**Kick-off: heavy six-axis robot arm**

Our integrator customers build spot-welding and part-handling cells for car body lines. They need a floor-mounted six-axis arm for welding guns and large grippers. They order from the catalogue and install it themselves, so it must arrive complete and drop into a standard cell. Plan for 400 a year.

**What it must do**
- Carry 170 kg, with the load's centre up to 200 mm ahead of the tool face and 150 mm off its axis.
- Reach 2650 mm, from the first axis to the wrist centre.
- Turn at 120, 110, 120, 205, 215 and 305°/s, from the first axis to the sixth.
- Turn ±180° at the base, with a mechanical stop. The lower arm goes from 60° back to 80° forward. The forearm rolls ±200°, the wrist tilts ±125° and the tool face turns ±360°.
- Repeat a position within ±0.1 mm.

**What it must fit**
- Tools to ISO 9409-1-125-6-M10.
- A 750 mm square riser plate under the foot. Connections may overhang at the rear.
- Our existing 400 V cabinet, whose power and encoder cables end in size 24B connectors.
- Carriages that allow 1250 kg for the arm.

**Where it works**
Weld spatter, dust and splashed coolant, on three shifts. Body IP54, wrist IP65. Plant fitters must be able to change any motor on site.

**Cost**
Works cost of the arm, without cabinet, at most 20,000 euros.

**Shop and suppliers**
We have machining, sheet-metal, welding, painting and assembly halls. Outside we can call on moulders, forges, gear cutters, foundries of all kinds, extruders, heat treaters, electronics assemblers, grinding shops, stampers and the usual drive, seal and bearing houses.

**Design reasoning**

**What 170 kg does to each axis**

The load weighs 1,668 N. With its centre 200 mm ahead of a tool face that stands 230 mm from the tilt axis, and 150 mm to the side, its lever on J5 is √(0.43² + 0.15²) = 0.455 m. That is 760 N m, and the wrist adds about 60. J4 sees the same when the wrist is bent. J6 sees 1,668 × 0.15 = 250 N m.

At the elbow the lever is 1.24 + 0.43 m, so the load gives 2.8 kN m. The arm's own weight adds an estimated 1.7. At the shoulder everything together comes to about 10 kN m. J1 lifts no weight but must swing it: 170 × 3.08² = 1,600 kg m² for the load, and nearly as much again for the arm.

**Where the motors sit**

The J3 motor could stay on the turret and drive the elbow through a parallel link. That takes motor and reducer, 81 kg, off the elbow, which is 81 × 9.81 × 1.125 = 894 N m at J2, about 9% of the total. The price is a second rod, four bearings and less room to reach back. I put both at the elbow.

The wrist motors could sit behind the elbow and drive through nested shafts and bevel gears. Placed forward instead, they cost J3 9.81 × (11.5 × 0.95 + 5.4 × 1.22) = 170 N m, about 4% of its rating. They leave the forearm hollow for cables and can be changed singly, so they go forward.

A J5 motor in line with its reducer would end 338 mm from the forearm's middle plane. Laid across the forearm and joined by a toothed belt over 268 mm centres, it keeps that side within 198 mm.

**Holding the arm forward**

J2 without help needs 10,000 / (161 × 0.8) = 78 N m from its motor, over twice what the J1 motor gives. A balancer lets both axes share one 35 N m motor, which serves the cost aim.

It has to push with 32 to 49 kN over a 134 mm stroke. A coil spring doing that stores 9.8 kJ, roughly 50 kg of spring steel. Nitrogen does it in a barrel 82 mm across. With the arm forward the gas is estimated at 247 bar on a 50 mm rod: 48.5 kN on a 141 mm lever, or 6.8 kN m. The rod is bored out for extra gas volume, which flattens the force.

**Motors, ratios and what is left over**

Cycloidal reducers suit the repeatability target, and their own main bearings carry each joint. Their moment ratings are to be confirmed with the supplier. At 80% efficiency, and within the reducers' ratings:

- J1: 150:1, 3,000 rpm at 120°/s. Rated 3,900 N m, peak 9,750, which reaches full speed in about 0.7 s at full stretch.
- J2: 161:1, 2,952 rpm. Rated 4,508 N m.
- J3: 161:1, 3,220 rpm. Rated 4,095 N m.
- J4: 86.5:1, 2,955 rpm. Rated 989 N m against 820.
- J5: 81:1, 2,902 rpm. Rated 926 N m against 820.
- J6: 88.4:1, 4,491 rpm. Rated 452 N m against 250.

All stay within their motors' top speeds: 3,500 rpm for J3, 4,500 for J6 and 3,000 for the rest. J3 at full stretch needs about 4.5 kN m, above its continuous rating but far below its 12,250 N m peak. Four motor types cover six axes, and J2 and J3 share a reducer size.

**Iron for the links**

Stiffness rules here. In the same outline, aluminium needs 16 × 170/70 = 39 mm of wall to match 16 mm of ductile iron. Per area that is 105 kg/m² against 114, too little saved for dearer metal. Welded boxes would need stress relief before milling. At 400 a year sand patterns pay and permanent dies of this size do not, so base, turret, lower arm, elbow housing, forearm and wrist body are sand-cast in ductile iron.

Sand cores keep the walls even: 16 mm in the lower arm, 15 in the elbow, 11 in the forearm. Machined faces carry 3 mm of stock, and the reducer seats are bored to H8. The belt cover is the one aluminium casting.

**Steel pieces without tooling**

Flat covers, guards, brackets and large washers are laser-cut, mostly from one 3 mm sheet. The gears for J1, J4 and J6 are hobbed from 16MnCr5 and case-hardened. Balancer parts, tubes and the tool flange are turned. Gaskets are cut on steel-rule dies.

**Cables through turning joints**

J1 and J4 have hollow reducers with tubes of 80 and 44 mm bore, so their cables only twist. Between them a 40 mm conduit climbs the lower arm.

The J6 leads must cross J5 on the open side. They leave a clamp on the forearm, arch over, and enter a second clamp on the J5 axis, so tilting mostly twists them. Over an estimated 405 mm of free length, 125° is 309° per metre, within the 360° of torsion cable.

Two 24B connectors sit on the rear plate. Encoder batteries are behind a side cover with four screws.

**Stopping a base that turns a full circle**

A fixed lug takes its own width out of 360°. Here a dog under the turret pushes a pivoted lever aside by 27.9° until it meets a lug, 2 to 3° past the working range. J2 and J3 meet polyurethane buffers, which are still too small for a full-speed run-in.

**Order of building and service**

The J1 reducer goes into the base, then the turret, tube and motor. The lower arm comes with the J2 reducer, then the elbow housing with J3. J4, forearm, J5 and its belt, wrist and J6 follow. The balancer is pinned in, then charged. Harness, connector plate and battery cover come last. Motors come off from outside, once the arm is propped (for J2, locked), because the brakes are in the motors. To lock J2, the arm is driven upright, and the M20 screw in the lug on top of the turret's cheek is taken off its sleeve and screwed home, into a hole in the arm. It goes back onto the sleeve before the arm is driven again. If the J2 motor is dead, the load is taken off and two chain hoists, one ahead and one behind, are made taut on the elbow. They draw the arm upright while the cabinet releases J2's brake alone, and stay on until the screw is home. Square to the arm they hold at most 5.9 / 1.125 = 5.2 kN. The J5 and J6 motors need their lead brackets removed first, and J5 its belt cover and belt too. The arm must stand upright before gas is let off.

**Check against the brief**

Three changes named below are still missing from the model, a base stop that absorbs its blow, larger stops for J2 and J3, and stronger corners in two castings, and all three hold up its release.

- Payload: to be tested. J4, J5 and J6 have the torque to hold it continuously, but the main bearings' moment ratings are still to be confirmed. J3 exceeds its continuous rating at full stretch. J2 is left an estimated 4.5 kN m in front, right at its rating before thicker walls add to it, and 5.9 when reaching over its back, which is above it. For both, the effective torque over a working cycle has to be worked out. If it is above the rating, the axis needs a stronger motor and, where its 4,900 N m is passed, reducer. Then both need a duty test.
- Reach: met. With the lower arm limited to 80°, the largest radius is 300 + 1,108 + 1,243 = 2,651 mm. That sets the forearm's 1,220 mm: with 1,200 it would be 2,632 mm. The 20 mm cost 33 N m more load on J2 and J3.
- Speeds: met, but J1 needs all of its motor's 3,000 rpm. Ranges: met, with J1 ±180°, J2 −60 to 80°, J4 ±200°, J5 ±125° and J6 ±360°, but J4 to J6 have no mechanical stop.
- Base stop: missed. The stop is there, but unbuffered, and a full-speed run-in carries about 6.6 kJ. It needs a steel part that bends to absorb this and the motor's push and is replaced after a hit. The part's force and travel have to be worked out, and dog, lever and lugs laid out anew round it to keep ±180°. Then a run-in is to be tested.
- J2 and J3 stops: too weak. At full speed and stretch the load alone brings ½ × 170 × (2.795 × 1.92)² = 2.4 kJ to J2's buffer and 1.0 kJ to J3's. Even crushed through all its 20 mm, a 30 mm buffer would bear 173 or 74 MPa on average, far too much for polyurethane. Larger absorbers and their lugs have to be laid out.
- Repeatability, IP54 and IP65: to be tested.
- Weld spatter: not shown. Conduit, boot and the cables near the motors lie bare, and need covers or their makers' proof that they resist it.
- Tool face: met, with the 125 mm circle, six M10, pin hole, 160 mm outside to h8 and 80 mm recess to H7. The flange's screw heads reach 95 mm across, too wide for the recess, so three pockets take them 1 mm below its floor. The pockets break its wall, and three arcs of 58° are left to centre the tool.
- Riser plate: met, 680 mm foot on 750 mm. Cabinet connection: met in size, pin layout to be checked.
- Mass: met as drawn, 1,094 kg of 1,250. The thicker walls and new stops have to stay within the 156 kg left.
- Motor changes on site: met, with the arm propped, or for J2 locked. Unloaded, the arm puts 10 − 1.668 × 2.795 = 5.3 kN m on J2 and the gas lifts with 6.8, so an arm that is only propped can fly up. The lock screw holds it both ways. Upright, it bears at most the 4.5 kN m of the loaded forearm: 4.5 / 0.217 = 21 kN, which on a lever of about 11 mm bends its 16.9 mm core with 480 MPa, against a yield of 1,080.
- Cost: not costed. All pieces and the assembly have to be priced against the 20,000 euros before release. Sand castings, shared motors, the balancer and untooled sheet serve it.
- Life: missed. The lower arm's fork corner and the crotch beside the elbow's J3 boss are estimated at 167 and 178 MPa of fatigue amplitude against 180. These are the places to watch in a life test. A break would drop the load, so both need thicker walls and larger radii, to stay under 180 / 1.5 = 120 MPa with a safety factor of 1.5. How thick and how large has to be worked out: the stresses must fall by 28 and 33%, and the iron adds weight on J2. The hours that reducers and bearings last on three shifts are not shown either, and have to be calculated with the supplier.

design.py (build123d, millimetres) builds the pieces and their assembly, and ends with product, the parts list, where each made piece names the folder of its shop programs. Its other words: bodies: what moves as one, the first standing still; joins: how the copies of a body hold; joints: a tree, each at 0 in the pose drawn; stops: copies that meet at the end of a range; loops: pins that close a linkage; couples: gears, screws, belts and cables; followers: pushed along until they touch; springs: their two ends; cables: drawn only; order: each copy with the way it comes from, and how far; show: about six seconds of the product at work; stands: false if it is held, hung or bolted down; mounted: what a wall, door or bench holds; pushed: stays until it is moved on; yearly: how many are made in a year; spec: the ratings, loads, sizes and flows of such a product; drives: what moves each axis; tools: tool points with their payload; tolerances: datums, sizes and fits that matter, by piece. Part 1 of 5:

FILE: design.py
"""Six-axis handling robot: 170 kg payload, 2650 mm reach, one-sided wrist, gas balancer."""

import math
from dataclasses import dataclass, replace
from functools import cache

from build123d import *


# ---------------------------------------------------------------- Axes
SHOULDER_OUT, SHOULDER_HIGH = 300, 630
LOWER_ARM, ELBOW_OFFSET, FOREARM, HAND = 1125, 240, 1220, 230
LEAN, RISE = 26.5, 25
RANGES = {"J1": (-180, 180), "J2": (-60, 80), "J3": (-95, 80), "J4": (-200, 200), "J5": (-125, 125), "J6": (-360, 360)}
POSE = {"J1": 0, "J2": -LEAN, "J3": LEAN - RISE, "J4": 0, "J5": RISE, "J6": 0}  # + is forward and down
SPEEDS = {"J1": 120, "J2": 110, "J3": 120, "J4": 205, "J5": 215, "J6": 305}

# Each link's frame has x along the link and z across the robot, toward the motors' side.
FLIP = Rot(180, 0, 0)
TO_X, TO_Y = Plane.YZ.location, Plane.ZX.location
ON_FLOOR = Location()
ON_CHEEK = Pos(-SHOULDER_OUT, 0, SHOULDER_HIGH) * Plane((0, 0, 0), (0, 0, 1), (0, 1, 0)).location
ON_ARM = ON_CHEEK * Rot(0, 0, LEAN)
ON_ELBOW = ON_ARM * Pos(LOWER_ARM, 0, 0) * Rot(0, 0, RISE - LEAN - 90)
ON_FOREARM = ON_ELBOW * Pos(0, ELBOW_OFFSET, 0)
ON_WRIST = ON_FOREARM * Pos(FOREARM, 0, 0) * Rot(0, 0, -RISE)

# ---------------------------------------------------------------- Screws and machined features
PITCH = {3: 0.5, 4: 0.7, 5: 0.8, 6: 1, 8: 1.25, 10: 1.5, 12: 1.75, 14: 2, 16: 2, 20: 2.5}
CLEARANCE = {3: 3.4, 4: 4.5, 5: 5.5, 6: 6.6, 8: 9, 10: 11, 12: 13.5, 16: 17.5, 20: 22}
HEAD = {3: 5.5, 4: 7, 5: 8.5, 6: 10, 8: 13, 10: 16, 12: 18, 16: 24, 20: 30}
KEY_SIZE = {3: 2.5, 4: 3, 5: 4, 6: 5, 8: 6, 10: 8, 12: 10, 16: 14, 20: 17}
COUNTERSUNK = 17.92  # across the head of an M8
STOCK = 3  # on the castings' machined faces
PLAY = 0.04  # on the diameter of a spigot in its seat
PRESS = 0.05  # on the diameter of a bearing in its eye
LEAD_IN = 0.8


def polar(r, angle):
    return r * math.cos(math.radians(angle)), r * math.sin(math.radians(angle))


def circle_of(d, count, start=0):
    return tuple(polar(d / 2, start + 360 * k / count) for k in range(count))


def corners(x, y):
    return (x, y), (-x, y), (-x, -y), (x, -y)


@dataclass(frozen=True)
class Seat:
    """A milled floor at "at", round or (length, width, corner radius), under "height" of wall. Inside "hole" there is nothing to cut, or an island stays."""

    at: Location
    size: float | tuple
    height: float = STOCK
    hole: float = 0
    fit: bool = False
    island: bool = False


@dataclass(frozen=True)
class Holes:
    """Like holes from the face "at": drilled, tapped "thread" deep, reamed, counterbored "sunk" deep, or countersunk to "cone"."""

    at: Location
    spots: tuple
    d: float
    depth: float
    thread: float = 0
    ream: bool = False
    sunk: float = 0
    sunk_d: float = 0
    cone: float = 0
    fine: float = 0

    @property
    def pitch(self):
        return self.fine or PITCH[self.d]

    @property
    def drill(self):
        return round(self.d - self.pitch, 2) if self.thread else self.d

    def places(self):
        return [self.at * Pos(*spot) for spot in self.spots]


def lead_in(at, d):
    """The chamfer at the far mouth of a bore that is cut from its other end."""
    return Seat(at * Pos(0, 0, -LEAD_IN), d, LEAD_IN, fit=True)


def tapped(at, spots, m, thread, depth=0, fine=0):
    return Holes(at, tuple(spots), m, depth or math.ceil(thread + 3 * PITCH[m]), thread, fine=fine)


@dataclass(frozen=True)
class Bolts:
    """Cap screws of class 12.9 whose heads bear on "at". They clamp "grip", and the rest of their length is in the thread."""

    at: Location
    spots: tuple
    m: int
    length: int
    grip: float

    def through(self, sunk=0, past=4):
        return Holes(self.at * Pos(0, 0, sunk), self.spots, CLEARANCE[self.m], self.grip + sunk + past, sunk=sunk, sunk_d=HEAD[self.m] + (1 if self.m < 12 else 2))

    def tapped(self, thread=0, depth=0):
        return tapped(self.at * Pos(0, 0, -self.grip), self.spots, self.m, thread or math.ceil(self.length - self.grip + 2 * PITCH[self.m]), depth)

    def places(self):
        return [self.at * Pos(*spot) for spot in self.spots]


def seen_from(frame, *cuts):
    return [replace(cut, at=frame.inverse() * cut.at) for cut in cuts]


@dataclass(frozen=True)
class Reducer:
    """Two-stage cycloidal reducer. The carrier's output face is z = 0, and the unit lies below it."""

    at: Location
    torque: int
    ratio: float
    kg: float
    diameters: tuple  # case flange, case spigot, carrier
    length: int
    flange: tuple  # depths of the case flange's two faces
    case_holes: tuple  # circle, count, thread
    carrier_holes: tuple  # circle, count in each of three groups, degrees apart, thread
    sun_d: int
    crank_circle: int
    bore: int = 0
    ring: int = 0  # bore of the O-ring on the output face
    port: tuple = ()  # where grease passes the output face

    flange_d = property(lambda self: self.diameters[0])
    spigot_d = property(lambda self: self.diameters[1])
    carrier_d = property(lambda self: self.diameters[2])
    seat = property(lambda self: self.at * Pos(0, 0, -self.flange[1]))

    def case_spots(self):
        circle, count, _ = self.case_holes
        return circle_of(circle, count, 180 / count)

    def carrier_spots(self):
        circle, count, step, _ = self.carrier_holes
        return tuple(polar(circle / 2, 120 * group + step * (k - (count - 1) / 2)) for group in range(3) for k in range(count))

    def case_bolts(self, length):
        m = self.case_holes[2]
        grip = self.flange[1] - self.flange[0] - m
        return Bolts(self.seat * Pos(0, 0, grip), self.case_spots(), m, length, grip)

    def carrier_bolts(self, length, grip):
        return Bolts(self.at * Pos(0, 0, grip), self.carrier_spots(), self.carrier_holes[3], length, grip)

    def case_seats(self, face_d, deep):
        """The face and the bore that take the case."""
        return [Seat(self.seat, face_d, hole=self.spigot_d - 2 * STOCK), Seat(self.seat * Pos(0, 0, -deep), self.spigot_d, deep, self.spigot_d - 2 * STOCK, True)]

    def carrier_seats(self, face_d, hole):
        """The rim and the pilot recess that take the carrier."""
        return [Seat(self.at * FLIP * Pos(0, 0, PILOT), face_d, hole=self.carrier_d - 2 * STOCK), Seat(self.at * FLIP, self.carrier_d, PILOT, hole, True)]


PILOT = 5
J1_HIGH, J2_SIDE, J3_SIDE, J4_ALONG, J5_SIDE, J6_ALONG = 325, -130, -220, 388, 45, 205  # the carriers' faces
J1_MOTOR_ANGLE = 75
J1 = Reducer(Pos(0, 0, J1_HIGH) * Rot(0, 0, J1_MOTOR_ANGLE - 60), 3900, 37.5, 104, (450, 380, 336), 135, (45, 97), (415, 24, 12), (304, 4, 12.5, 16), 116, 200, bore=96, ring=276)
J2 = Reducer(ON_ARM * Pos(0, 0, J2_SIDE) * FLIP, 4900, 161, 57, (325, 284, 250), 110, (16, 42), (304, 24, 12), (206, 5, 14.5, 16), 30, 120, ring=236, port=(-108, 20))
J3 = replace(J2, at=ON_ELBOW * Pos(0, 0, J3_SIDE) * FLIP, ring=0, port=())
J4 = Reducer(ON_FOREARM * Pos(J4_ALONG, 0, 0) * TO_X, 1000, 33, 19.5, (246, 205, 180), 85, (10, 36), (226, 16, 10), (152, 4, 15, 10), 68, 110, bore=56, ring=130)
J5 = Reducer(ON_WRIST * Pos(0, 0, J5_SIDE) * FLIP * Rot(0, 0, 60), 1000, 81, 13.9, (204, 170, 148), 68, (10, 30), (187, 16, 8), (120, 4, 20, 10), 18, 70)
J6 = Reducer(ON_WRIST * Pos(J6_ALONG, 0, 0) * TO_X, 490, 57, 6.3, (160, 133, 114), 62, (20, 42), (146, 16, 6), (82, 3, 21, 8), 14, 52)
REDUCERS = {"J1": J1, "J2": J2, "J3": J3, "J4": J4, "J5": J5, "J6": J6}
CASE_SETBACK = 8
ECCENTRIC = 1.5
RUN = 0.03  # radial play drawn where a rolling bearing turns
CORD, CORD_GROOVE = 2, (2.8, 1.5)  # O-ring cord; its groove's width and depth


@dataclass(frozen=True)
class Motor:
    """AC servo motor with brake and encoder. The flange's face is z = 0, and the shaft points up."""

    kw: float
    torque: float
    rpm: int
    brake: int
    kg: float
    square: int
    spigot_d: float
    circle: int
    m: int
    flange: int
    lengths: tuple  # to the end of the frame, of the brake housing and of the encoder cap
    shaft: tuple  # diameter, length, collar diameter, collar length, end thread
    key: tuple  # width, height, length
    rotor_d: int
    cap: int
    socket_z: tuple  # power and brake, encoder
    socket_turn: int = 0

    def bolts(self, at, length):
        return Bolts(at * FLIP * Pos(0, 0, self.flange), circle_of(self.circle, 4, 45), self.m, length, self.flange)

    def seats(self, at, face, hole):
        return [Seat(at * FLIP, (face, face, 12), hole=self.spigot_d - 2 * STOCK), Seat(at * FLIP * Pos(0, 0, -SPIGOT - 2), self.spigot_d, SPIGOT + 2, hole, True)]

    def through_bore(self, at, wall):
        """The motor's pilot, bored from the reducer's side with the reducer's own, and its lead-in."""
        return [Seat(at * Pos(0, 0, -STOCK - 1), self.spigot_d, wall + STOCK + 1, self.spigot_d - 2 * STOCK, True), lead_in(at * FLIP, self.spigot_d)]

    def plug_sizes(self):
        """The threads of the power socket and of the encoder's."""
        return 23 if self.kw > 3 else 17, 17

    def sockets(self):
        """Where the two angled sockets stand on the motor's +y side."""
        return [Pos(0, self.square / 2, -z) * Rot(-90, 0, 0) * Rot(0, 0, self.socket_turn) for z in self.socket_z]


SPIGOT = 3
MAIN = Motor(5.5, 35, 3000, 72, 27, 180, 114.3, 200, 12, 18, (192, 235, 270), (35, 65, 40, 10, 8), (10, 8, 45), 104, 100, (170, 216))
ELBOW = Motor(5, 31.8, 3500, 45, 24, 180, 114.3, 200, 12, 18, (172, 208, 226), (35, 65, 40, 10, 8), (10, 8, 45), 108, 100, (138, 184))
WRIST = Motor(3, 14.3, 3000, 20, 11.5, 130, 110, 145, 8, 12, (148, 184, 212), (22, 50, 25, 12, 8), (6, 6, 28), 76, 92, (128, 168))
HANDY = Motor(2, 6.4, 4500, 10, 5.4, 90, 80, 100, 6, 8, (152, 180, 202), (16, 35, 20, 7, 5), (5, 5, 20), 50, 88, (96, 136), -50)
MOTOR_KINDS = {"Main motor": MAIN, "Elbow motor": ELBOW, "Wrist motor": WRIST, "Flange motor": HANDY}
SOCKET_HIGH, SOCKET_THREAD, CABLE_PLUG_LONGS = 20, 8, {23: 60, 17: 34}

# Gear stages ahead of the reducers: module, pinion teeth, wheel teeth, face width
J1_GEARS, J4_GEARS, J6_GEARS = (2, 32, 128, 24), (2, 29, 76, 20), (1.5, 20, 31, 16)
BACKLASH = 0.1  # off each gear's teeth, which are hobbed and hardened but not ground
J1_CENTRES, J4_CENTRES, J6_CENTRES = (m * (a + b) / 2 for m, a, b, _ in (J1_GEARS, J4_GEARS, J6_GEARS))
PULLEY_TEETH, BELT_PITCH, BELT_LENGTH, BELT_WIDE = 28, 8, 760, 20  # HTD 8M
BELT_CENTRES = (BELT_LENGTH - PULLEY_TEETH * BELT_PITCH) / 2
PULLEY_D = round(PULLEY_TEETH * BELT_PITCH / math.pi - 1.37, 1)

J1_PAD, J2_PAD, J3_PAD, J4_PAD, J5_PAD, J6_PAD = 490, 8, -84, 240, 126, 75  # the motors' faces
PAD_WALL = 24  # between the J2 and J3 motors and the grease
J1_PEDESTAL = Rot(0, 0, J1_MOTOR_ANGLE) * Pos(J1_CENTRES, 0, 0)
J5_MOTOR_X = FOREARM - BELT_CENTRES
MOTORS = {
    "J1": (MAIN, J1_PEDESTAL * Pos(0, 0, J1_PAD) * FLIP * Rot(0, 0, -90)),
    "J2": (MAIN, ON_CHEEK * Pos(0, 0, J2_PAD) * FLIP * Rot(0, 0, 180)),
    "J3": (ELBOW, ON_ELBOW * Pos(0, 0, J3_PAD) * FLIP * Rot(0, 0, -90)),
    "J4": (WRIST, ON_FOREARM * Pos(J4_PAD, 0, J4_CENTRES) * TO_X),
    "J5": (WRIST, ON_FOREARM * Pos(J5_MOTOR_X, 0, J5_PAD) * Rot(0, 0, 90)),
    "J6": (HANDY, ON_WRIST * Pos(J6_PAD, 0, -J6_CENTRES) * TO_X * Rot(0, 0, 90)),
}
MOTOR_AT = {joint: at for joint, (_, at) in MOTORS.items()}

# ---------------------------------------------------------------- Base
FOOT, FOOT_CORNER, FOOT_Z, PAD_FROM, PAD_HIGH = 680, 65, (8, 32), 177, 37
CONE = ((289, 56), (224, 170))  # radius and height of its foot and its neck
BASE_TOP, BASE_WALL, BASE_FLOOR = J1_HIGH - J1.flange[1], 16, (164, 182)
REAR_BOX = ((120, 150), (328, 150), (385, 180), (465, 180))  # half of its plan
REAR_BOX_Z = (26, 213)
SIDE_BOX = (130, 331, 165)  # half width, reach, height
BOX_AXIS, BOX_WALL, BOX_FLOOR = 120, 18, 22  # the boxes are cored to even walls
CONE_WINDOW = (200, 96)  # for the harness
ANCHORS = tuple((a * x, b * y) for a, b in corners(1, 1) for x, y in ((300, 240), (240, 300)))  # for M20
FOOT_DOWELS = ((300, -300), (-300, 300))
JACKING = tuple((a * x, b * y) for a, b in corners(1, 1) for x, y in ((305, 200), (200, 305)))
SHEET, THICK_SHEET = 3, 5
GASKET_FREE, GASKET, SPACER_D = 6, 4, 10  # foam as cut, and as squeezed down to the spacers on a cast face
CONNECTOR_PLATE, BATTERY_COVER = (340, 170), (236, 116)
ON_CONNECTOR_PLATE = Pos(REAR_BOX[-1][0] + GASKET, 0, BOX_AXIS) * TO_X
ON_BATTERY_COVER = Pos(0, SIDE_BOX[1] + GASKET, 100) * TO_Y * Rot(0, 0, 90)
CONNECTOR_SPOTS, CONNECTOR_CUTOUT, CONNECTOR_HOLES = ((-20, 38), (-20, -38)), (112, 36), (65, 16)  # 24B bulkhead housings
ENTRY_WALL, ENTRY_FRAME = (296, 312), (147, 58, 17)  # the wall that shuts the connectors' room, and the cables' frame on it
ON_ENTRY = Pos(ENTRY_WALL[1], CONNECTOR_SPOTS[0][0], BOX_AXIS) * TO_X
POWER_D, SIGNAL_D, BACKUP_D, CABLE_PITCH, ENTRY_ROW = {"J1": 13, "J2": 13, "J3": 12, "J4": 10, "J5": 10, "J6": 9}, 6.5, 5, 17, 9
ON_EARTH_LUG = ON_ENTRY * Pos(118, 10) * Rot(0, 0, -90)
ON_CABLE_GLAND, CABLE_GLAND = Pos(0, 262, 120) * TO_Y, (12, 1.5, 8, 22)  # thread, pitch, its length, height
BOARD, BOARD_CORNER, BOARD_THICK, BOARD_HOLES, STANDOFF = (84, 50), 3, 1.6, (37, 20), 8
BOARD_IN, BOARD_OUT = (29, 0), (-29, 0)  # its two plugs
ON_BOARD = ON_BATTERY_COVER * Pos(-46, 0, -STANDOFF) * FLIP
BATTERY = (62, 56, 20)
ON_BATTERY = ON_BATTERY_COVER * Pos(52, 0, 0) * FLIP

# The J1 stop: a dog under the turret swings a lever aside until that meets a lug.
DOG_R, DOG_SPAN, DOG_THICK, DOG_NOSE = (242, 286), 26, 30, (312, 30)
LEVER_PIVOT, LEVER_Z, LEVER, LEVER_LUGS = 385, 246, (95, 20, 30), (58, 42)
LEVER_SWING = math.degrees(math.atan2(*LEVER_LUGS[::-1]) - math.asin(LEVER[1] / 2 / math.hypot(*LEVER_LUGS)))
ON_LEVER = Pos(LEVER_PIVOT, 0, LEVER_Z)
PIVOT_D, PIVOT_M = 20, 16

# ---------------------------------------------------------------- Turret
SKIRT, DRUM_R, DECK, DECK_BOSS = (288, 285, 305), 269, (359, 381), 392
CHEEK_R, CHEEK_Y = 183, (-107, -15)
CHEEK_COVE = 12  # ties the J2 motor's wall to the cheek, behind the reducer
LEG_FRONT, LEG_Y = -372, 38
LEG_POCKETS = (((-346, 396), (-262, 396), (-262, 462), (-372, 462)), ((-246, 396), (-160, 396), (-160, 506), (-246, 452)))
OUTER_PLATE, INNER_PLATE, TIE_WALL = (-310, -288), (-192, -170), (-107, -85)
TIE_SPAN, TIE_TOP, TIE_WINDOW, TIE_WINDOW_AT = (-150, 66), 570, (134, 150, 42), (-31, 471)
TIE_RIB_Y = -40  # a rib behind the wall, over its window, takes the balancer's push; it widens to here at the cheek
PLATE_TAIL = ((248, 597), (262, 555), (337, 484), (262, 414), (242, 391), (194, DECK[0]))
PLATE_BACK = ((-112, 400), (-70, 471), (13, 540), (118, 586), (185, 597))
TUBE_J1 = (90, 80, 120, 232)  # outside, bore, flange, length
TUBE_FLANGE, TUBE_RING = 6, -4.5  # its O-ring lies under the flange
BUFFER = (30, 20, 8)  # diameter, height, stud
J2_STOP_R, J2_DOG, J2_LUGS = 208, 31, (-119, 99)  # degrees from upright
J2_DOG_TOP = -58
# The J2 lock: a screw in a lug over the dog. Its sleeve keeps it short of the dog; without the sleeve it enters the dog's hole when the arm is upright.
LOCK_R, LOCK_LUG, LOCK_SLEEVE = 217, (-52, -24), (32, 35)  # sleeve: diameter, length
ON_LOCK = ON_CHEEK * Pos(LOCK_R, 0, LOCK_LUG[1])
J3_STOP_R, J3_DOG, J3_LUGS = 198, 32, (30, 135)  # degrees from the forearm's line
J2_BUFFERS = [ON_CHEEK * Rot(0, 0, angle) * Pos(J2_STOP_R, 0, -70) * Rot(way, 0, 0) for angle, way in zip(J2_LUGS, (-90, 90))]
J3_LUG, J3_LUG_Z = (46, 50), (-216, -130)
J3_LUG_ROOT = 32  # ties each lug to the boss
ON_J3_LUGS = [Rot(0, 0, angle) * Pos(J3_STOP_R, way * J3_LUG[1] / 2) for angle, way in zip(J3_LUGS, (1, -1))]
J3_BUFFERS = [ON_ELBOW * Rot(0, 0, angle) * Pos(J3_STOP_R, 0, -196) * Rot(way, 0, 0) for angle, way in zip(J3_LUGS, (90, -90))]

# ---------------------------------------------------------------- Balancer
BALANCER_Y, CRANK = -240, 143
FRONT_PIN = (ON_ARM * Pos(0, -CRANK, BALANCER_Y)).position
REAR_PIN = Vector(280, BALANCER_Y, 492)
BALANCER_LONG = (REAR_PIN - FRONT_PIN).length
ON_BARREL = Plane(FRONT_PIN, (0, 1, 0), REAR_PIN - FRONT_PIN).location
ON_ROD = ON_BARREL * Pos(0, 0, BALANCER_LONG) * FLIP
EYE_D, EYE_WIDE, EYE_GAP = 82, 45, 1.5
PIN_D, PIN_LONG, PIN_HEAD, PIN_BEARING = 50, 120, (84, 8), (62, 35)
BARREL_D, BARREL_Z, BARREL_BORES, BARREL_STEP = 82, (62, 420), (56, 62), 212  # the piston stays off the step until the J2 buffer is flat
BARREL_THREAD, THREAD_LONG, RELIEF, NOSE, COLLAR = (68, 2), 24, 4, 16, 12
ROD_D, ROD_THREAD, ROD_SHOULDER, ROD_LONG, PISTON = 50, (36, 2), 74, 287, 15
GUIDE_BAND, BAND_PLAY, PISTON_PLAY = (9.7, 1.5), 0.15, 0.6  # width and thickness; the band runs in the honed bore, and the piston's steel stays off it
GAS_WAYS = (53.5, 4, 2.5)  # circle, count and diameter of the holes through the piston
ROD_BORE = (32, 240)  # more room for the gas, which flattens its force
FRONT_PIN_SEAT, REAR_PIN_SEAT = -310, -168
# With the arm forward the gas stands at 247 bar and takes 6.8 of the 10 kN m on J2. With full load the drive is left 4.5 kN m at most
# in front of the robot, and 5.9 when it reaches over its back. The arm is stood upright before the gas is let off.
GAS_PORT, GAS_BAR = 112, (165, 340)  # as filled, and when driven fast into the buffer
VALVE = (10, 10, 16, 6)  # thread, its length, head and its height
BOOT_RIBS, BOOT_SEAT = 13, (60, 8)
BOOT_BREATHER = 4  # in the underside of its lowest fold

# ---------------------------------------------------------------- Lower arm
NOSE_R, SHOULDER_HUB, ELBOW_HUB_R = 68, (170, -180, J2_SIDE + PILOT), 160
ARM_HALF = ((248, 150), (382, 128), (573, 115), (712, 115), (842, 128), (967, 146))  # half widths along the arm
ARM_OUTER = ((-80, -324), (120, -337), (380, -362), (570, -387), (712, -403), (842, -408), (967, -395), (1082, -367), (1300, -298))
ARM_INNER = ((-80, -176), (60, -138), (160, -82), (230, -67), (413, -132), (588, -203), (743, -256), (853, -268), (967, -262), (1100, -236), (1300, -226))
ARCH = ((-48, -96), (34, -52), (120, -16), (190, 40), (222, 154))
ARM_WALL, ARM_CHAMFER, FORK, BULGE_R = 16, 16, (-292, -180), 232
FORK_RIM = ((50, -300), (50, -67), (130, -32), (206, 30), (244, 150), (244, 300))  # beyond this line the fork's outer plate is cored to a wall
ELBOW_RECESS, COVER_SEAT, HUB_FLOOR = 284, -285, -255
HUB_ROOT = -270  # the elbow's boss is rooted in the arm's inner wall
POSTS = ((320, -395, -1), (855, -440, 1))  # along the arm, top, the side of the conduit clamp
ARM_PAD = (196, -82, -356)
CONDUIT_D, CLAMP_HIGH, CLAMP_HOLES, CLAMP_OFFSET = 40, 25, 29, 48

# ---------------------------------------------------------------- Elbow housing
ELBOW_BACK, ELBOW_FRONT = ((170, 34), 330), 345  # centre and radius of the shell's back
ELBOW_BELLY = ((118, -112), (226, 32), (ELBOW_FRONT, 103))
ELBOW_SIDE, ELBOW_EDGES = Plane((0, 0, -149), z_dir=(0.07, 0, -1)), (104, 26)  # radii along the back and the belly
ELBOW_WALL, ELBOW_BOSS, J4_DRUM_R, J4_BORE_R = 15, (172, 158), 126, J4.spigot_d / 2 - STOCK
ELBOW_RIM = Plane((0, 0, -84), z_dir=(-0.37, -0.08, 1))  # the shell is open beyond this
ELBOW_PADS, ELBOW_BRACKET_SEAT = ((268, 272, -134), (270, 312, -122)), (205, 244, -152)
LEAD_BRACKET_SEAT = (300, 176, 150)
TUBE_J4 = (50, 44, 84, 160)
ADAPTER, FOREARM_FLANGE = (238, 16, 8, 190), (244, 20)  # diameter, thickness; web, spigot

# ---------------------------------------------------------------- Forearm and wrist
FOREARM_ROOT = J4_ALONG + ADAPTER[1]
NECK = ((FOREARM_ROOT + 40, 96), (620, 96), (820, 101), (1150, 101))  # radii along the forearm
FOREARM_WALL = 11
BELT_BOX_HALF = ((540, 40), (673, 64), (780, 82), (860, 90), (1020, 100))
BELT_BOX_R, BELT_BOX_Z, BELT_BOX_SLOPE = 108, (85, 165), (560, 826)
BELT_BOX_CORE = (BELT_BOX_SLOPE[0], 1070, 138)  # from, to, width
SCOOP = ((826, -115), (858, -80), (900, -46), (965, -15), (1025, 16), (1080, 52), (1145, BELT_BOX_Z[0]))
BELT_ROOM, COVER_RIM, COVER_HIGH = (852, 1296, 142), 16, 32  # from, to, width
COVER_GASKET = (1, 0.8)
FOREARM_PADS, FOREARM_PAD_Y = ((934, 54, 0), (855, 7, 90)), 106  # x, z, turn
ON_FOREARM_PADS = [ON_FOREARM * Pos(x, way * FOREARM_PAD_Y, z) * Rot(-90 * way, 0, 0) * Rot(0, 0, turn) for way in (1, -1) for x, z, turn in FOREARM_PADS]
PAD_SPOTS = ((-20, 0), (20, 0))
MOTOR_PLATE, PLATE_SLOTS = (186, 140, 8), (81, 30)  # it laps the window of the motor all round
WASHER = (8.4, 16, 1.6)
TENSION_BLOCK = (14, 44, 12)
PULLEY, PULLEY_FLANGE = (39, 24), (78, 3)  # length and toothed length
WRIST_PLATE, WRIST_RING, GUARD_R = (95, 15), (80, 126), 93
GUARD_SPOT = polar(80, 62)  # one of its four screws
FLANGE_D, FLANGE_CIRCLE, FLANGE_RECESS, FLANGE_POCKET = 160, 125, (80, 8), 17  # to ISO 9409-1-125-6-M10; the pockets take the screws' heads below the recess
ON_FLANGE = ON_WRIST * Pos(HAND, 0, 0) * TO_X

# Input shafts and their gears, measured along each reducer's axis
J1_GEAR_Z, J4_GEAR_Z, J5_PULLEY_Z, J6_GEAR_Z = 13, -97, -93, -73
SUN_FLANGE, GEAR_WEB, END_WASHER = 10, 10, (22, 4)
ON_J1_GEAR = J1.at * Pos(0, 0, J1_GEAR_Z) * Rot(0, 0, 60)
ON_J4_GEAR = J4.at * Pos(0, 0, J4_GEAR_Z) * FLIP * Rot(0, 0, -90)
ON_J5_PULLEY = J5.at * Pos(0, 0, J5_PULLEY_Z) * FLIP
ON_J6_GEAR = J6.at * Pos(0, 0, J6_GEAR_Z) * FLIP * Rot(0, 0, 90)
J1_PINION_LONG, J4_PINION_LONG, J6_PINION_LONG = J1_PAD - MAIN.shaft[3] - J1_HIGH - J1_GEAR_Z, PULLEY[0], J6_ALONG + J6_GEAR_Z - J6_PAD - HANDY.shaft[3]
ON_MOTOR_PLATE = ON_FOREARM * Pos(J5_MOTOR_X, 0, J5_PAD)
ON_TENSION_BLOCK = ON_MOTOR_PLATE * Pos(MOTOR_PLATE[0] / 2 + 14, 0, 0)
ON_BELT_COVER = ON_FOREARM * Pos((BELT_ROOM[0] + BELT_ROOM[1]) / 2, 0, BELT_BOX_Z[1] + COVER_GASKET[1])
ON_HUB_COVER = ON_ARM * Pos(LOWER_ARM, 0, COVER_SEAT) * FLIP
ON_GUARD = ON_WRIST * Pos(0, 0, WRIST_PLATE[1]) * FLIP
ON_J1_TUBE, ON_J4_TUBE = Pos(0, 0, DECK_BOSS), J4.at * Pos(0, 0, ADAPTER[2])
ON_DOG = Pos(0, 0, SKIRT[1]) * Rot(0, 180, 0)
ON_PINS = [ON_ARM * Pos(0, -CRANK, FRONT_PIN_SEAT) * FLIP, Pos(REAR_PIN.X, REAR_PIN_SEAT, REAR_PIN.Z) * TO_Y]

# Conduit brackets: each is drawn flat along x, with its first leg on its seat
ON_ARM_BRACKETS = [ON_ARM * Pos(x, 0, top) * FLIP * Rot(0, 0, 90 - 90 * side) for x, top, side in POSTS]
ON_TURRET_BRACKET = Pos(127, OUTER_PLATE[0], 418) * Plane((0, 0, 0), (-1, 0, 0), (0, -1, 0)).location
ON_ELBOW_BRACKET = ON_ELBOW * Pos(*ELBOW_BRACKET_SEAT) * FLIP * Rot(0, 0, -90)
ON_LEAD_BRACKET = ON_ELBOW * Pos(*LEAD_BRACKET_SEAT)
BEND_R, BEND_K = 3, 0.38
ARM_BRACKET_BENDS, TURRET_BRACKET_BENDS, ELBOW_BRACKET_BENDS = ((92, -45),), ((22, 90), (73, -90)), ((48, 90),)  # where each bend starts, and its angle


def bend_length(angle):
    return math.radians(abs(angle)) * (BEND_R + BEND_K * SHEET)


def leg_place(bends, x):
    """Where the flat blank's frame lies once the bends before x are made."""
    place = Location()
    for start, angle in bends:
        if x > start:
            centre = BEND_R + SHEET if angle > 0 else -BEND_R
            place = place * Pos(start, 0, centre) * Rot(0, -angle, 0) * Pos(-start - bend_length(angle), 0, -centre)
    return place


TURRET_CLAMP_X, ELBOW_CLAMP = 190, (88, -52)
CLAMPS = [
    ON_TURRET_BRACKET * leg_place(TURRET_BRACKET_BENDS, TURRET_CLAMP_X) * Pos(TURRET_CLAMP_X, 0, 0) * FLIP,
    *[at * Pos(CLAMP_OFFSET, 0, SHEET) for at in ON_ARM_BRACKETS],
    ON_ELBOW_BRACKET * leg_place(ELBOW_BRACKET_BENDS, ELBOW_CLAMP[0]) * Pos(*ELBOW_CLAMP, 0) * FLIP,
]

# The J6 leads cross J5 in a free arch, from a clamp ahead of the J5 motor to a clamp on the J5 axis, beside the J6 motor
ON_FOREARM_BRACKET, ON_WRIST_BRACKET = ON_FOREARM_PADS[0], ON_GUARD * Pos(0, -GUARD_SPOT[1], SHEET) * Rot(0, 0, 90)
FOREARM_BRACKET_BENDS, WRIST_BRACKET_BENDS = ((90, -90),), ((12, 90), (87, -45), (150, 45))
FOREARM_CLAMP, WRIST_CLAMP_X = (154, 64), 172
LEAD_CLAMP, LEAD_CLAMP_HOLES, LEAD_HIGH = (20, 46, 20), 17, 8  # length, width and height; its screws from its middle; its bores over its foot
LEAD_BORES = ((POWER_D["J6"], 5), (SIGNAL_D, -6))  # diameter, and place across the clamp
LEAD_CLAMPS = {
    "forearm": ON_FOREARM_BRACKET * leg_place(FOREARM_BRACKET_BENDS, FOREARM_CLAMP[0]) * Pos(*FOREARM_CLAMP, SHEET) * Rot(0, 0, -90),
    "wrist": ON_WRIST_BRACKET * leg_place(WRIST_BRACKET_BENDS, WRIST_CLAMP_X) * Pos(WRIST_CLAMP_X, 0, 0) * FLIP * Rot(0, 0, 180),
}

# ---------------------------------------------------------------- Bolted joints
ONE, UP_SHEET = ((0, 0),), Pos(0, 0, SHEET)
J2_THROUGH = J2.length - J2.carrier_holes[3]
J2_CHEEK = CHEEK_Y[1] - J2_SIDE - J2.flange[1]
COVER_HALF = (BELT_ROOM[1] - BELT_ROOM[0] - BELT_ROOM[2]) / 2
COVER_LINE = (BELT_ROOM[2] + COVER_RIM) / 2
COVER_SPOTS = (*((x, y) for x in (-COVER_HALF, -COVER_HALF / 3, COVER_HALF / 3, COVER_HALF) for y in (COVER_LINE, -COVER_LINE)), (COVER_HALF + COVER_LINE, 0), (-COVER_HALF - COVER_LINE, 0))


def mirrored(spots):
    return tuple((x, -y) for x, y in spots)


def shaft_end(joint, hub, length):
    """The screw that draws a gear or pulley onto a motor's shaft; hub is measured from the shaft's collar."""
    motor, at = MOTORS[joint]
    return Bolts(at * Pos(0, 0, motor.shaft[3] + hub), ONE, motor.shaft[4], length, motor.shaft[3] + hub - motor.shaft[1])


def sun_long(joint):
    motor, at = MOTORS[joint]
    return round((at.position - REDUCERS[joint].at.position).length - 0.3 * REDUCERS[joint].length - motor.shaft[3])


BOLTS = {
    "J1 case screw": [J1.case_bolts(60)],
    "J1 carrier screw": [J1.carrier_bolts(90, DECK_BOSS - J1_HIGH)],
    "J1 gear screw": [Bolts(ON_J1_GEAR * Pos(0, 0, GEAR_WEB), circle_of(136, 6, 30), 8, 20, GEAR_WEB)],
    "J1 pinion screw": [shaft_end("J1", J1_PINION_LONG - 10, 90)],
    "J1 tube screw": [Bolts(ON_J1_TUBE * Pos(0, 0, TUBE_FLANGE), circle_of(106, 4, 45), 6, 16, TUBE_FLANGE)],
    "J1 motor screw": [MAIN.bolts(MOTOR_AT["J1"], 35)],
    "Dog screw": [Bolts(ON_DOG * Pos(0, 0, DOG_THICK), tuple(polar(266, a) for a in (-21, -10, 10, 21)), 10, 45, DOG_THICK)],
    "Lock screw": [Bolts(ON_LOCK * Pos(0, 0, LOCK_SLEEVE[1]), ONE, 20, 60, LOCK_SLEEVE[1])],
    "J2 carrier screw": [Bolts(J2.at * FLIP * Pos(0, 0, J2_THROUGH), mirrored(J2.carrier_spots()), 16, 120, J2_THROUGH)],
    "J2 case screw": [Bolts(J2.seat * FLIP * Pos(0, 0, J2_CHEEK), mirrored(J2.case_spots()), 12, 90, J2_CHEEK)],
    "J2 input screw": [shaft_end("J2", sun_long("J2"), 50)],
    "J2 motor screw": [MAIN.bolts(MOTOR_AT["J2"], 30)],
    "J3 case screw": [J3.case_bolts(30)],
    "J3 carrier screw": [J3.carrier_bolts(55, J3_SIDE - HUB_FLOOR)],
    "J3 input screw": [shaft_end("J3", sun_long("J3"), 50)],
    "J3 motor screw": [ELBOW.bolts(MOTOR_AT["J3"], 30)],
    "Hub cover screw": [Bolts(ON_HUB_COVER * UP_SHEET, circle_of(164, 2, 38), 8, 16, SHEET)],
    "J4 case screw": [J4.case_bolts(30)],
    "J4 carrier screw": [J4.carrier_bolts(25, ADAPTER[2])],
    "J4 gear screw": [Bolts(ON_J4_GEAR * Pos(0, 0, GEAR_WEB), circle_of(86, 6, 30), 6, 20, GEAR_WEB)],
    "J4 tube screw": [Bolts(ON_J4_TUBE * Pos(0, 0, TUBE_FLANGE), circle_of(70, 4, 45), 5, 12, TUBE_FLANGE)],
    "J4 pinion screw": [shaft_end("J4", J4_PINION_LONG + SHEET, 20)],
    "J4 motor screw": [WRIST.bolts(MOTOR_AT["J4"], 20)],
    "Forearm screw": [Bolts(J4.at * Pos(0, 0, ADAPTER[1] + FOREARM_FLANGE[1]), circle_of(220, 20, 9), 8, 35, FOREARM_FLANGE[1])],  # countersunk
    "J5 case screw": [J5.case_bolts(25)],
    "J5 carrier screw": [J5.carrier_bolts(35, J5_SIDE - WRIST_PLATE[1] - 11)],
    "J5 motor screw": [WRIST.bolts(MOTOR_AT["J5"], 20)],
    "Motor plate screw": [Bolts(ON_MOTOR_PLATE * Pos(0, 0, MOTOR_PLATE[2] + WASHER[2]), corners(*PLATE_SLOTS), 8, 20, MOTOR_PLATE[2] + WASHER[2])],
    "Tension block screw": [Bolts(ON_TENSION_BLOCK * Pos(0, 0, TENSION_BLOCK[2]), ((0, 14), (0, -14)), 5, 20, TENSION_BLOCK[2])],
    "Pulley screw": [shaft_end("J5", PULLEY[0] + SHEET, 20), Bolts(ON_J5_PULLEY * Pos(0, 0, PULLEY[0] + SHEET), ONE, 8, 20, SHEET + 1)],
    "Belt cover screw": [Bolts(ON_BELT_COVER * Pos(0, 0, 6), COVER_SPOTS, 5, 16, 6 + COVER_GASKET[1])],
    "Guard screw": [Bolts(ON_GUARD * UP_SHEET, corners(*GUARD_SPOT)[:2], 6, 16, SHEET), Bolts(ON_WRIST_BRACKET * UP_SHEET, ((0, GUARD_SPOT[0]), (0, -GUARD_SPOT[0])), 6, 16, 2 * SHEET)],
    "J6 case screw": [J6.case_bolts(25)],
    "J6 gear screw": [Bolts(ON_J6_GEAR * Pos(0, 0, J6_GEARS[3] + END_WASHER[1]), ONE, 6, 16, END_WASHER[1] + 1)],
    "J6 pinion screw": [shaft_end("J6", J6_PINION_LONG, 30)],
    "J6 motor screw": [HANDY.bolts(MOTOR_AT["J6"], 16)],
    "Flange screw": [J6.carrier_bolts(20, HAND - J6_ALONG - FLANGE_POCKET)],
    "Pin screw": [Bolts(at * Pos(0, 0, 3), circle_of(68, 4, 45), 5, 12, 3) for at in ON_PINS],
    "Connector plate screw": [Bolts(ON_CONNECTOR_PLATE * Pos(0, 0, THICK_SHEET), (*corners(158, 36), *corners(70, 76)), 6, 20, THICK_SHEET + GASKET)],
    "Connector screw": [Bolts(ON_CONNECTOR_PLATE * Pos(*spot, THICK_SHEET + 5), corners(*CONNECTOR_HOLES), 4, 10, 5) for spot in CONNECTOR_SPOTS],
    "Entry screw": [Bolts(ON_ENTRY * Pos(0, 0, ENTRY_FRAME[2]), corners(*CONNECTOR_HOLES), 5, 25, ENTRY_FRAME[2])],
    "Earth screw": [Bolts(ON_EARTH_LUG * Pos(0, 0, 1), ONE, 6, 10, 1)],
    "Battery cover screw": [Bolts(ON_BATTERY_COVER * UP_SHEET, corners(109, 49), 6, 16, SHEET + GASKET)],
    "Board screw": [Bolts(ON_BOARD * Pos(0, 0, BOARD_THICK), corners(*BOARD_HOLES), 3, 8, BOARD_THICK)],
    "Battery screw": [Bolts(ON_BATTERY * Pos(0, 0, 3), ((0, 35), (0, -35)), 3, 6, 3)],
    "Turret bracket screw": [Bolts(ON_TURRET_BRACKET * UP_SHEET, ((0, 20), (0, -20)), 8, 16, SHEET)],
    "Arm bracket screw": [Bolts(at * UP_SHEET, ((0, 27), (0, -27)), 8, 16, SHEET) for at in ON_ARM_BRACKETS],
    "Elbow bracket screw": [Bolts(ON_ELBOW_BRACKET * UP_SHEET, ((0, 19), (0, -19)), 8, 16, SHEET)],
    "Lead bracket screw": [Bolts(ON_LEAD_BRACKET * UP_SHEET, ((-12, 0), (12, 0)), 6, 12, SHEET)],
    "Clamp screw": [Bolts(at * FLIP * UP_SHEET, ((0, CLAMP_HOLES), (0, -CLAMP_HOLES)), 5, 12, SHEET) for at in CLAMPS],
    "Forearm bracket screw": [Bolts(ON_FOREARM_BRACKET * UP_SHEET, PAD_SPOTS, 6, 12, SHEET)],
    "Lead clamp screw": [Bolts(at * FLIP * UP_SHEET, ((0, LEAD_CLAMP_HOLES), (0, -LEAD_CLAMP_HOLES)), 5, 20, SHEET + LEAD_HIGH) for at in LEAD_CLAMPS.values()],
}


def bolts(name):
    return BOLTS[name][0]


# Grease plugs, one to fill each gear room and one to drain it: the face, and how deep the way is drilled
PLUG_M, SMALL_PLUG_M = 14, 8
PLUG_LONGS, PLUG_PITCHES = {PLUG_M: 10, SMALL_PLUG_M: 8}, {PLUG_M: 1.5, SMALL_PLUG_M: 1}
PLUGS = {
    "Base": [(Pos(-CONE[1][0], 0, 198) * Rot(0, -90, 0), 36)],
    "Turret": [(Pos(*polar(105, 165), DECK_BOSS + STOCK), 34), (ON_CHEEK * Pos(112, 0, J2_PAD + STOCK), 30)],
    "Lower arm": [(J2.at * Pos(*J2.port, J2_SIDE - SHOULDER_HUB[1]), 56)],
    "Elbow housing": [(ON_ELBOW * Pos(0, y, J3_PAD + STOCK), 30) for y in (108, -108)] + [(ON_FOREARM * Pos(284, -42, -112) * FLIP, 48), (ON_FOREARM * Rot(30, 0, 0) * Pos(284, J4_DRUM_R) * Rot(-90, 0, 0), 48)],
}
SMALL_PLUGS = {
    "Forearm": [(ON_FOREARM * Pos(FOREARM, y, J5_PAD + STOCK), 17) for y in (56, -56)],
    "Wrist body": [(ON_WRIST * Pos(136, way * WRIST_RING[0], 0) * Rot(-90 * way, 0, 0), 56) for way in (1, -1)],
}


# ---------------------------------------------------------------- Sketches and features
CUT = Mode.SUBTRACT


def outline(*points, on=Plane.XZ, r=0):
    """A flat face through points, its corners rounded by r."""
    face = Face(Wire.make_polygon([Vector(*p) for p in points]))
    return (face.fillet_2d(r, face.vertices()) if r else face).moved(on.location)


def oblong(w, h, r=0, at=Location()):
    if r * 2 >= h:
        half = (w - h) / 2
        return contour([(-half, -h / 2), (half, -h / 2)], ((w / 2, 0), (half, h / 2)), [(half, h / 2), (-half, h / 2)], ((-w / 2, 0), (-half, -h / 2))).moved(at)
    return outline(*corners(w / 2, h / 2), on=Plane.XY, r=r).moved(at)


def disc(d, at=Location()):
    return Face(Wire.make_circle(d / 2)).moved(at)


def contour(*runs, on=Plane.XY):
    """A face from runs: a list of points is a line or a smooth curve, a pair (through, to) is an arc from the run before."""
    edges = []
    for run in runs:
        if isinstance(run, Edge):
            edges.append(run)
        elif isinstance(run, tuple):
            edges.append(Edge.make_three_point_arc(edges[-1] @ 1, *run))
        else:
            edges.append(Edge.make_line(*run) if len(run) == 2 else Edge.make_spline([Vector(*p) for p in run]))
    return Face(Wire(edges)).moved(on.location)


def sector(inner, outer, half, at=Location()):
    return contour([polar(inner, -half), polar(outer, -half)], ((outer, 0), polar(outer, half)), [polar(outer, half), polar(inner, half)], ((inner, 0), polar(inner, -half))).moved(at)


def prism(face, way, low, high, edge=0):
    """A face drawn at 0 and extruded from low to high along way, with the edges of its ends rounded."""
    way = Vector(way)
    solid = Solid.extrude(face.moved(Location(way * low)), way * (high - low))
    ends = solid.faces().sort_by(Axis((0, 0, 0), way))
    return solid.fillet(edge, ends[0].edges() + ends[-1].edges()) if edge else solid


def slab(face, z0, z1, edge=0):
    return prism(face, (0, 0, 1), z0, z1, edge)


def wall(face, y0, y1, edge=0):
    return prism(face, (0, 1, 0), y0, y1, edge)


def drum(d, z0, z1, at=Location(), bore=0, edge=0):
    ring = Face(Wire.make_circle(d / 2), [Wire.make_circle(bore / 2)] if bore else None)
    return slab(ring, min(z0, z1), max(z0, z1), edge).moved(at)


def spun(*points, at=Location(), r=0):
    """The solid that a half section (radius, z) sweeps about z."""
    return Solid.revolve(outline(*points, r=r), 360, Axis.Z).moved(at)


def pad(at, w, h, r, deep):
    """A raised pad whose top lies on at."""
    solid = slab(oblong(w, h, r), -deep, 0)
    return solid.fillet(2, solid.faces().sort_by(Axis.Z)[-1].edges()).moved(at)


def room_of(cut):
    """What a seat or a set of holes takes out of a piece."""
    if isinstance(cut, Seat):
        if isinstance(cut.size, tuple):
            return [slab(oblong(*cut.size), 0, cut.height + 1).moved(cut.at)]
        r, lead = cut.size / 2, LEAD_IN * cut.fit
        mouth = [(r, cut.height - lead), (r + lead, cut.height), (r + lead, cut.height + 1)] if lead else [(r, cut.height + 1)]
        inner = cut.hole / 2 * cut.island
        return [spun(*dict.fromkeys([(inner, 0), (r, 0), *mouth, (inner, cut.height + 1)]), at=cut.at)]
    r, tip = cut.drill / 2, cut.drill / 2 * math.tan(math.radians(20 if cut.drill < 26 else 31))
    mouth, deep = (cut.d / 2, cut.thread) if cut.thread else (cut.sunk_d / 2, cut.sunk)
    steps = [(r, -deep), (mouth, -deep), (mouth, 1)] if deep else [(r, r - cut.cone / 2), (cut.cone / 2, 0), (cut.cone / 2, 1)] if cut.cone else [(r, 1)]
    hole = spun((0, -cut.depth - tip), (r, -cut.depth), *steps, (0, 1))
    return [hole.moved(place) for place in cut.places()]


def machine(cuts):
    """Cuts seats and holes into the part being built."""
    for cut in cuts:
        add(room_of(cut), mode=CUT, clean=False)


def plug_holes(piece):
    return [tapped(at, ONE, m, PLUG_LONGS[m] + 2 * PITCH[m], deep, PLUG_PITCHES[m]) for table, m in ((PLUGS, PLUG_M), (SMALL_PLUGS, SMALL_PLUG_M)) for at, deep in table.get(piece, [])]


def buffer_holes(places):
    return [tapped(at, ONE, BUFFER[2], 16) for at in places]

def keyway(shaft_d, key, z0, z1):
    """A hub's keyway on +x, to DIN 6885."""
    return slab(oblong(keyway_top(shaft_d, key), key[0], at=Pos(keyway_top(shaft_d, key) / 2, 0)), z0, z1)


def keyway_top(shaft_d, key):
    return shaft_d / 2 + key[1] * 0.4 + 0.3


def parallel_key(shaft_d, key, z):
    """A round-ended key on +x of a shaft, with its middle at z."""
    width, high, long = key
    return slab(oblong(long, width, width / 2), shaft_d / 2 - 0.6 * high, shaft_d / 2 + 0.4 * high).moved(Pos(0, 0, z) * Rot(0, 90, 0))


def gear_face(module, teeth):
    """An involute gear at 20 degrees, with a tooth on +x."""
    pitch_r, pressure = module * teeth / 2, math.radians(20)
    base_r, tip_r, root_r = pitch_r * math.cos(pressure), pitch_r + module, pitch_r - 1.25 * module
    foot_r = max(base_r, root_r)

    def flank(r, tooth, side):
        roll = math.acos(min(base_r / r, 1))
        half = math.pi / 2 / teeth - BACKLASH / 2 / pitch_r + math.tan(pressure) - pressure - math.tan(roll) + roll
        return polar(r, 360 * tooth / teeth + side * math.degrees(half))

    edges = []
    for k in range(teeth):
        for side in (-1, 1):
            edges.append(Edge.make_three_point_arc(flank(foot_r, k, side), flank((foot_r + tip_r) / 2, k, side), flank(tip_r, k, side)))
            if foot_r > root_r:
                edges.append(Edge.make_line(flank(root_r, k, side), flank(foot_r, k, side)))
        edges += [Edge.make_line(flank(tip_r, k, -1), flank(tip_r, k, 1)), Edge.make_line(flank(root_r, k, 1), flank(root_r, k + 1, -1))]
    return Face(Wire(edges))


def pierced(face, frame, group, d=0):
    """A flat blank with the holes of the screws that pass it."""
    return face.cut(*[disc(d or CLEARANCE[group.m], Pos(*tuple((frame.inverse() * place).position)[:2])) for place in group.places()]).face()


def folded(blank, bends):
    """The sheet that a blank becomes when it is bent across x."""
    box = blank.bounding_box()
    starts, ends = [box.min.X, *(x + bend_length(angle) for x, angle in bends)], [*(x for x, _ in bends), box.max.X]
    strips = [(blank & oblong(b - a, 1000, at=Pos((a + b) / 2, 0))).face() for a, b in zip(starts, ends)]
    parts = [slab(strip, 0, SHEET).moved(leg_place(bends, (a + b) / 2)) for strip, a, b in zip(strips, starts, ends)]
    for strip, (x, angle) in zip(strips, bends):
        edge = strip.edges().sort_by(Axis.X)[-1]
        axis = Axis((x, 0, BEND_R + SHEET if angle > 0 else -BEND_R), (0, -angle, 0))
        parts.append(Solid.revolve(Face.extrude(edge, (0, 0, SHEET)), abs(angle), axis).moved(leg_place(bends, x)))
    return parts[0].fuse(*parts[1:]).clean()


# ---------------------------------------------------------------- Base
def connector_room():
    return oblong(CONNECTOR_PLATE[0] - 76, CONNECTOR_PLATE[1] - 36, 16)


def battery_room():
    return oblong(BATTERY_COVER[0] - 36, BATTERY_COVER[1] - 30, 14)


@cache
def base_casting():
    (foot_r, foot_z), (neck_r, neck_z) = CONE
    box_plan = [*REAR_BOX, *mirrored(REAR_BOX[::-1])]
    half, reach, high = SIDE_BOX
    ahead, side = LEVER_LUGS
    with BuildPart() as base:
        foot = oblong(FOOT, FOOT, FOOT_CORNER)
        add(slab(foot, *FOOT_Z))
        for x, y in corners(PAD_FROM + 100, PAD_FROM + 100):
            add(slab((foot & oblong(200, 200, at=Pos(x, y))).face(), -STOCK, PAD_HIGH))
        with BuildSketch(Plane.XZ) as flare:
            Polygon((0, FOOT_Z[0]), (foot_r + 1, FOOT_Z[0]), (foot_r, foot_z), (neck_r, neck_z), (neck_r, BASE_TOP + STOCK), (0, BASE_TOP + STOCK), align=None)
            fillet(flare.vertices().filter_by_position(Axis.Y, foot_z - 1, neck_z + 1), 20)
        revolve(axis=Axis.Z)
        fillet(base.edges(Select.NEW), 4)
        add(slab(outline(*box_plan, on=Plane.XY, r=6), *REAR_BOX_Z, edge=4))
        fillet(base.edges(Select.NEW), 3)
        add(slab(oblong(2 * half, reach - 100, 6, Pos(0, (reach + 100) / 2)), FOOT_Z[0] + 10, high, edge=4))
        fillet(base.edges(Select.NEW), 3)
        # Pivot boss and the two lugs of the J1 stop
        add(drum(48, REAR_BOX_Z[1] - 5, LEVER_Z + STOCK, Pos(LEVER_PIVOT, 0)))
        fillet(base.edges(Select.NEW), 5)
        for way in (1, -1):
            lug = outline(*[(way * y, z) for y, z in ((side, 205), (side + 62, 205), (side + 28, 268), (side, 268))], on=Plane.YZ, r=3)
            add(prism(lug, (1, 0, 0), LEVER_PIVOT - ahead, LEVER_PIVOT + 12))
            fillet(base.edges(Select.NEW), 3)
        # Rooms: under the cone, over the floor that holds the reducer's grease, and in the two shut boxes
        add(spun((0, -10), (foot_r - BASE_WALL, -10), (foot_r - BASE_WALL - 1, foot_z - 5), (neck_r - BASE_WALL + 2, BASE_FLOOR[0]), (0, BASE_FLOOR[0])), mode=CUT)
        add(drum(J1.spigot_d + 8, BASE_FLOOR[1], BASE_TOP - 22, edge=5), mode=CUT)
        add(drum(TUBE_J1[0] + 6, 0, BASE_TOP), mode=CUT)
        add(drum(J1.spigot_d - 2 * STOCK, BASE_TOP - 30, BASE_TOP + 10), mode=CUT)
        cone = spun((0, FOOT_Z[1]), (foot_r, FOOT_Z[1]), (foot_r, foot_z), (neck_r, neck_z), (neck_r, BASE_TOP), (0, BASE_TOP))
        rear_room, side_room = connector_room().moved(Pos(0, 0, BOX_AXIS) * TO_X), slab(battery_room(), -160, 10).moved(ON_BATTERY_COVER)
        floor, roof = rear_room.bounding_box().min.Z, rear_room.bounding_box().max.Z
        add(prism(rear_room, (1, 0, 0), 150, ENTRY_WALL[0]).cut(cone), mode=CUT)
        add(prism(rear_room, (1, 0, 0), ENTRY_WALL[1], 480), mode=CUT)
        add(slab(oblong(*CONNECTOR_CUTOUT, 5), -30, 10).moved(ON_ENTRY), mode=CUT)
        add(prism(oblong(*CONE_WINDOW, 16, Pos(0, 0, floor + CONE_WINDOW[1] / 2) * TO_X), (1, 0, 0), 150, ENTRY_WALL[0]), mode=CUT)
        add(side_room.cut(cone, drum(26, -20, 0, ON_CABLE_GLAND)), mode=CUT)
        # The rear box is cored behind its flange, and both boxes' floors from below
        (_, narrow), _, (shoulder, wide), (mouth, _) = REAR_BOX
        bay = ((ENTRY_WALL[1] + 4, narrow - BOX_WALL - 9), (shoulder + 4, wide - BOX_WALL), (mouth - BOX_FLOOR, wide - BOX_WALL))
        add(slab(outline(*bay, *mirrored(bay[::-1]), on=Plane.XY, r=10), floor, roof, edge=6), mode=CUT)
        add(slab(oblong(FOOT / 2 - BOX_FLOOR, 2 * (narrow - BOX_FLOOR), 12, Pos((FOOT / 2 - BOX_FLOOR) / 2, 0)), -10, floor - BOX_FLOOR, edge=5), mode=CUT)
        add(slab(oblong(2 * (half - BOX_FLOOR), reach - BOX_WALL, 12, Pos(0, (reach - BOX_WALL) / 2)), -10, side_room.bounding_box().min.Z - BOX_FLOOR, edge=5), mode=CUT)
    return base.part


def base_cuts():
    under = Pos(0, 0, 0) * FLIP
    return [
        *[Seat(Pos(x, y) * under, (190, 190, 12)) for x, y in corners(FOOT / 2 - 82, FOOT / 2 - 82)],
        Holes(under, ANCHORS, CLEARANCE[20], PAD_HIGH + 2),
        Holes(under, mirrored(FOOT_DOWELS), 16, PAD_HIGH + 3, ream=True),
        Holes(under, JACKING, 8.5, PAD_HIGH + 2),
        *J1.case_seats(J1.flange_d + 4, 24),
        Seat(Pos(0, 0, BASE_FLOOR[1] - 12), TUBE_J1[0] + 20, 12, TUBE_J1[0] + 6, True),
        Seat(ON_LEVER, 52),
        bolts("J1 case screw").tapped(),
        tapped(ON_LEVER, ONE, PIVOT_M, 26),
        bolts("Connector plate screw").tapped(),
        bolts("Battery cover screw").tapped(),
        bolts("Entry screw").tapped(10, 12),
        bolts("Earth screw").tapped(11, 13),
        tapped(ON_CABLE_GLAND, ONE, CABLE_GLAND[0], 12, 34, CABLE_GLAND[1]),
        *plug_holes("Base"),
    ]


def make_base():
    with BuildPart() as base:
        add(base_casting())
        machine(base_cuts())
    return base.part
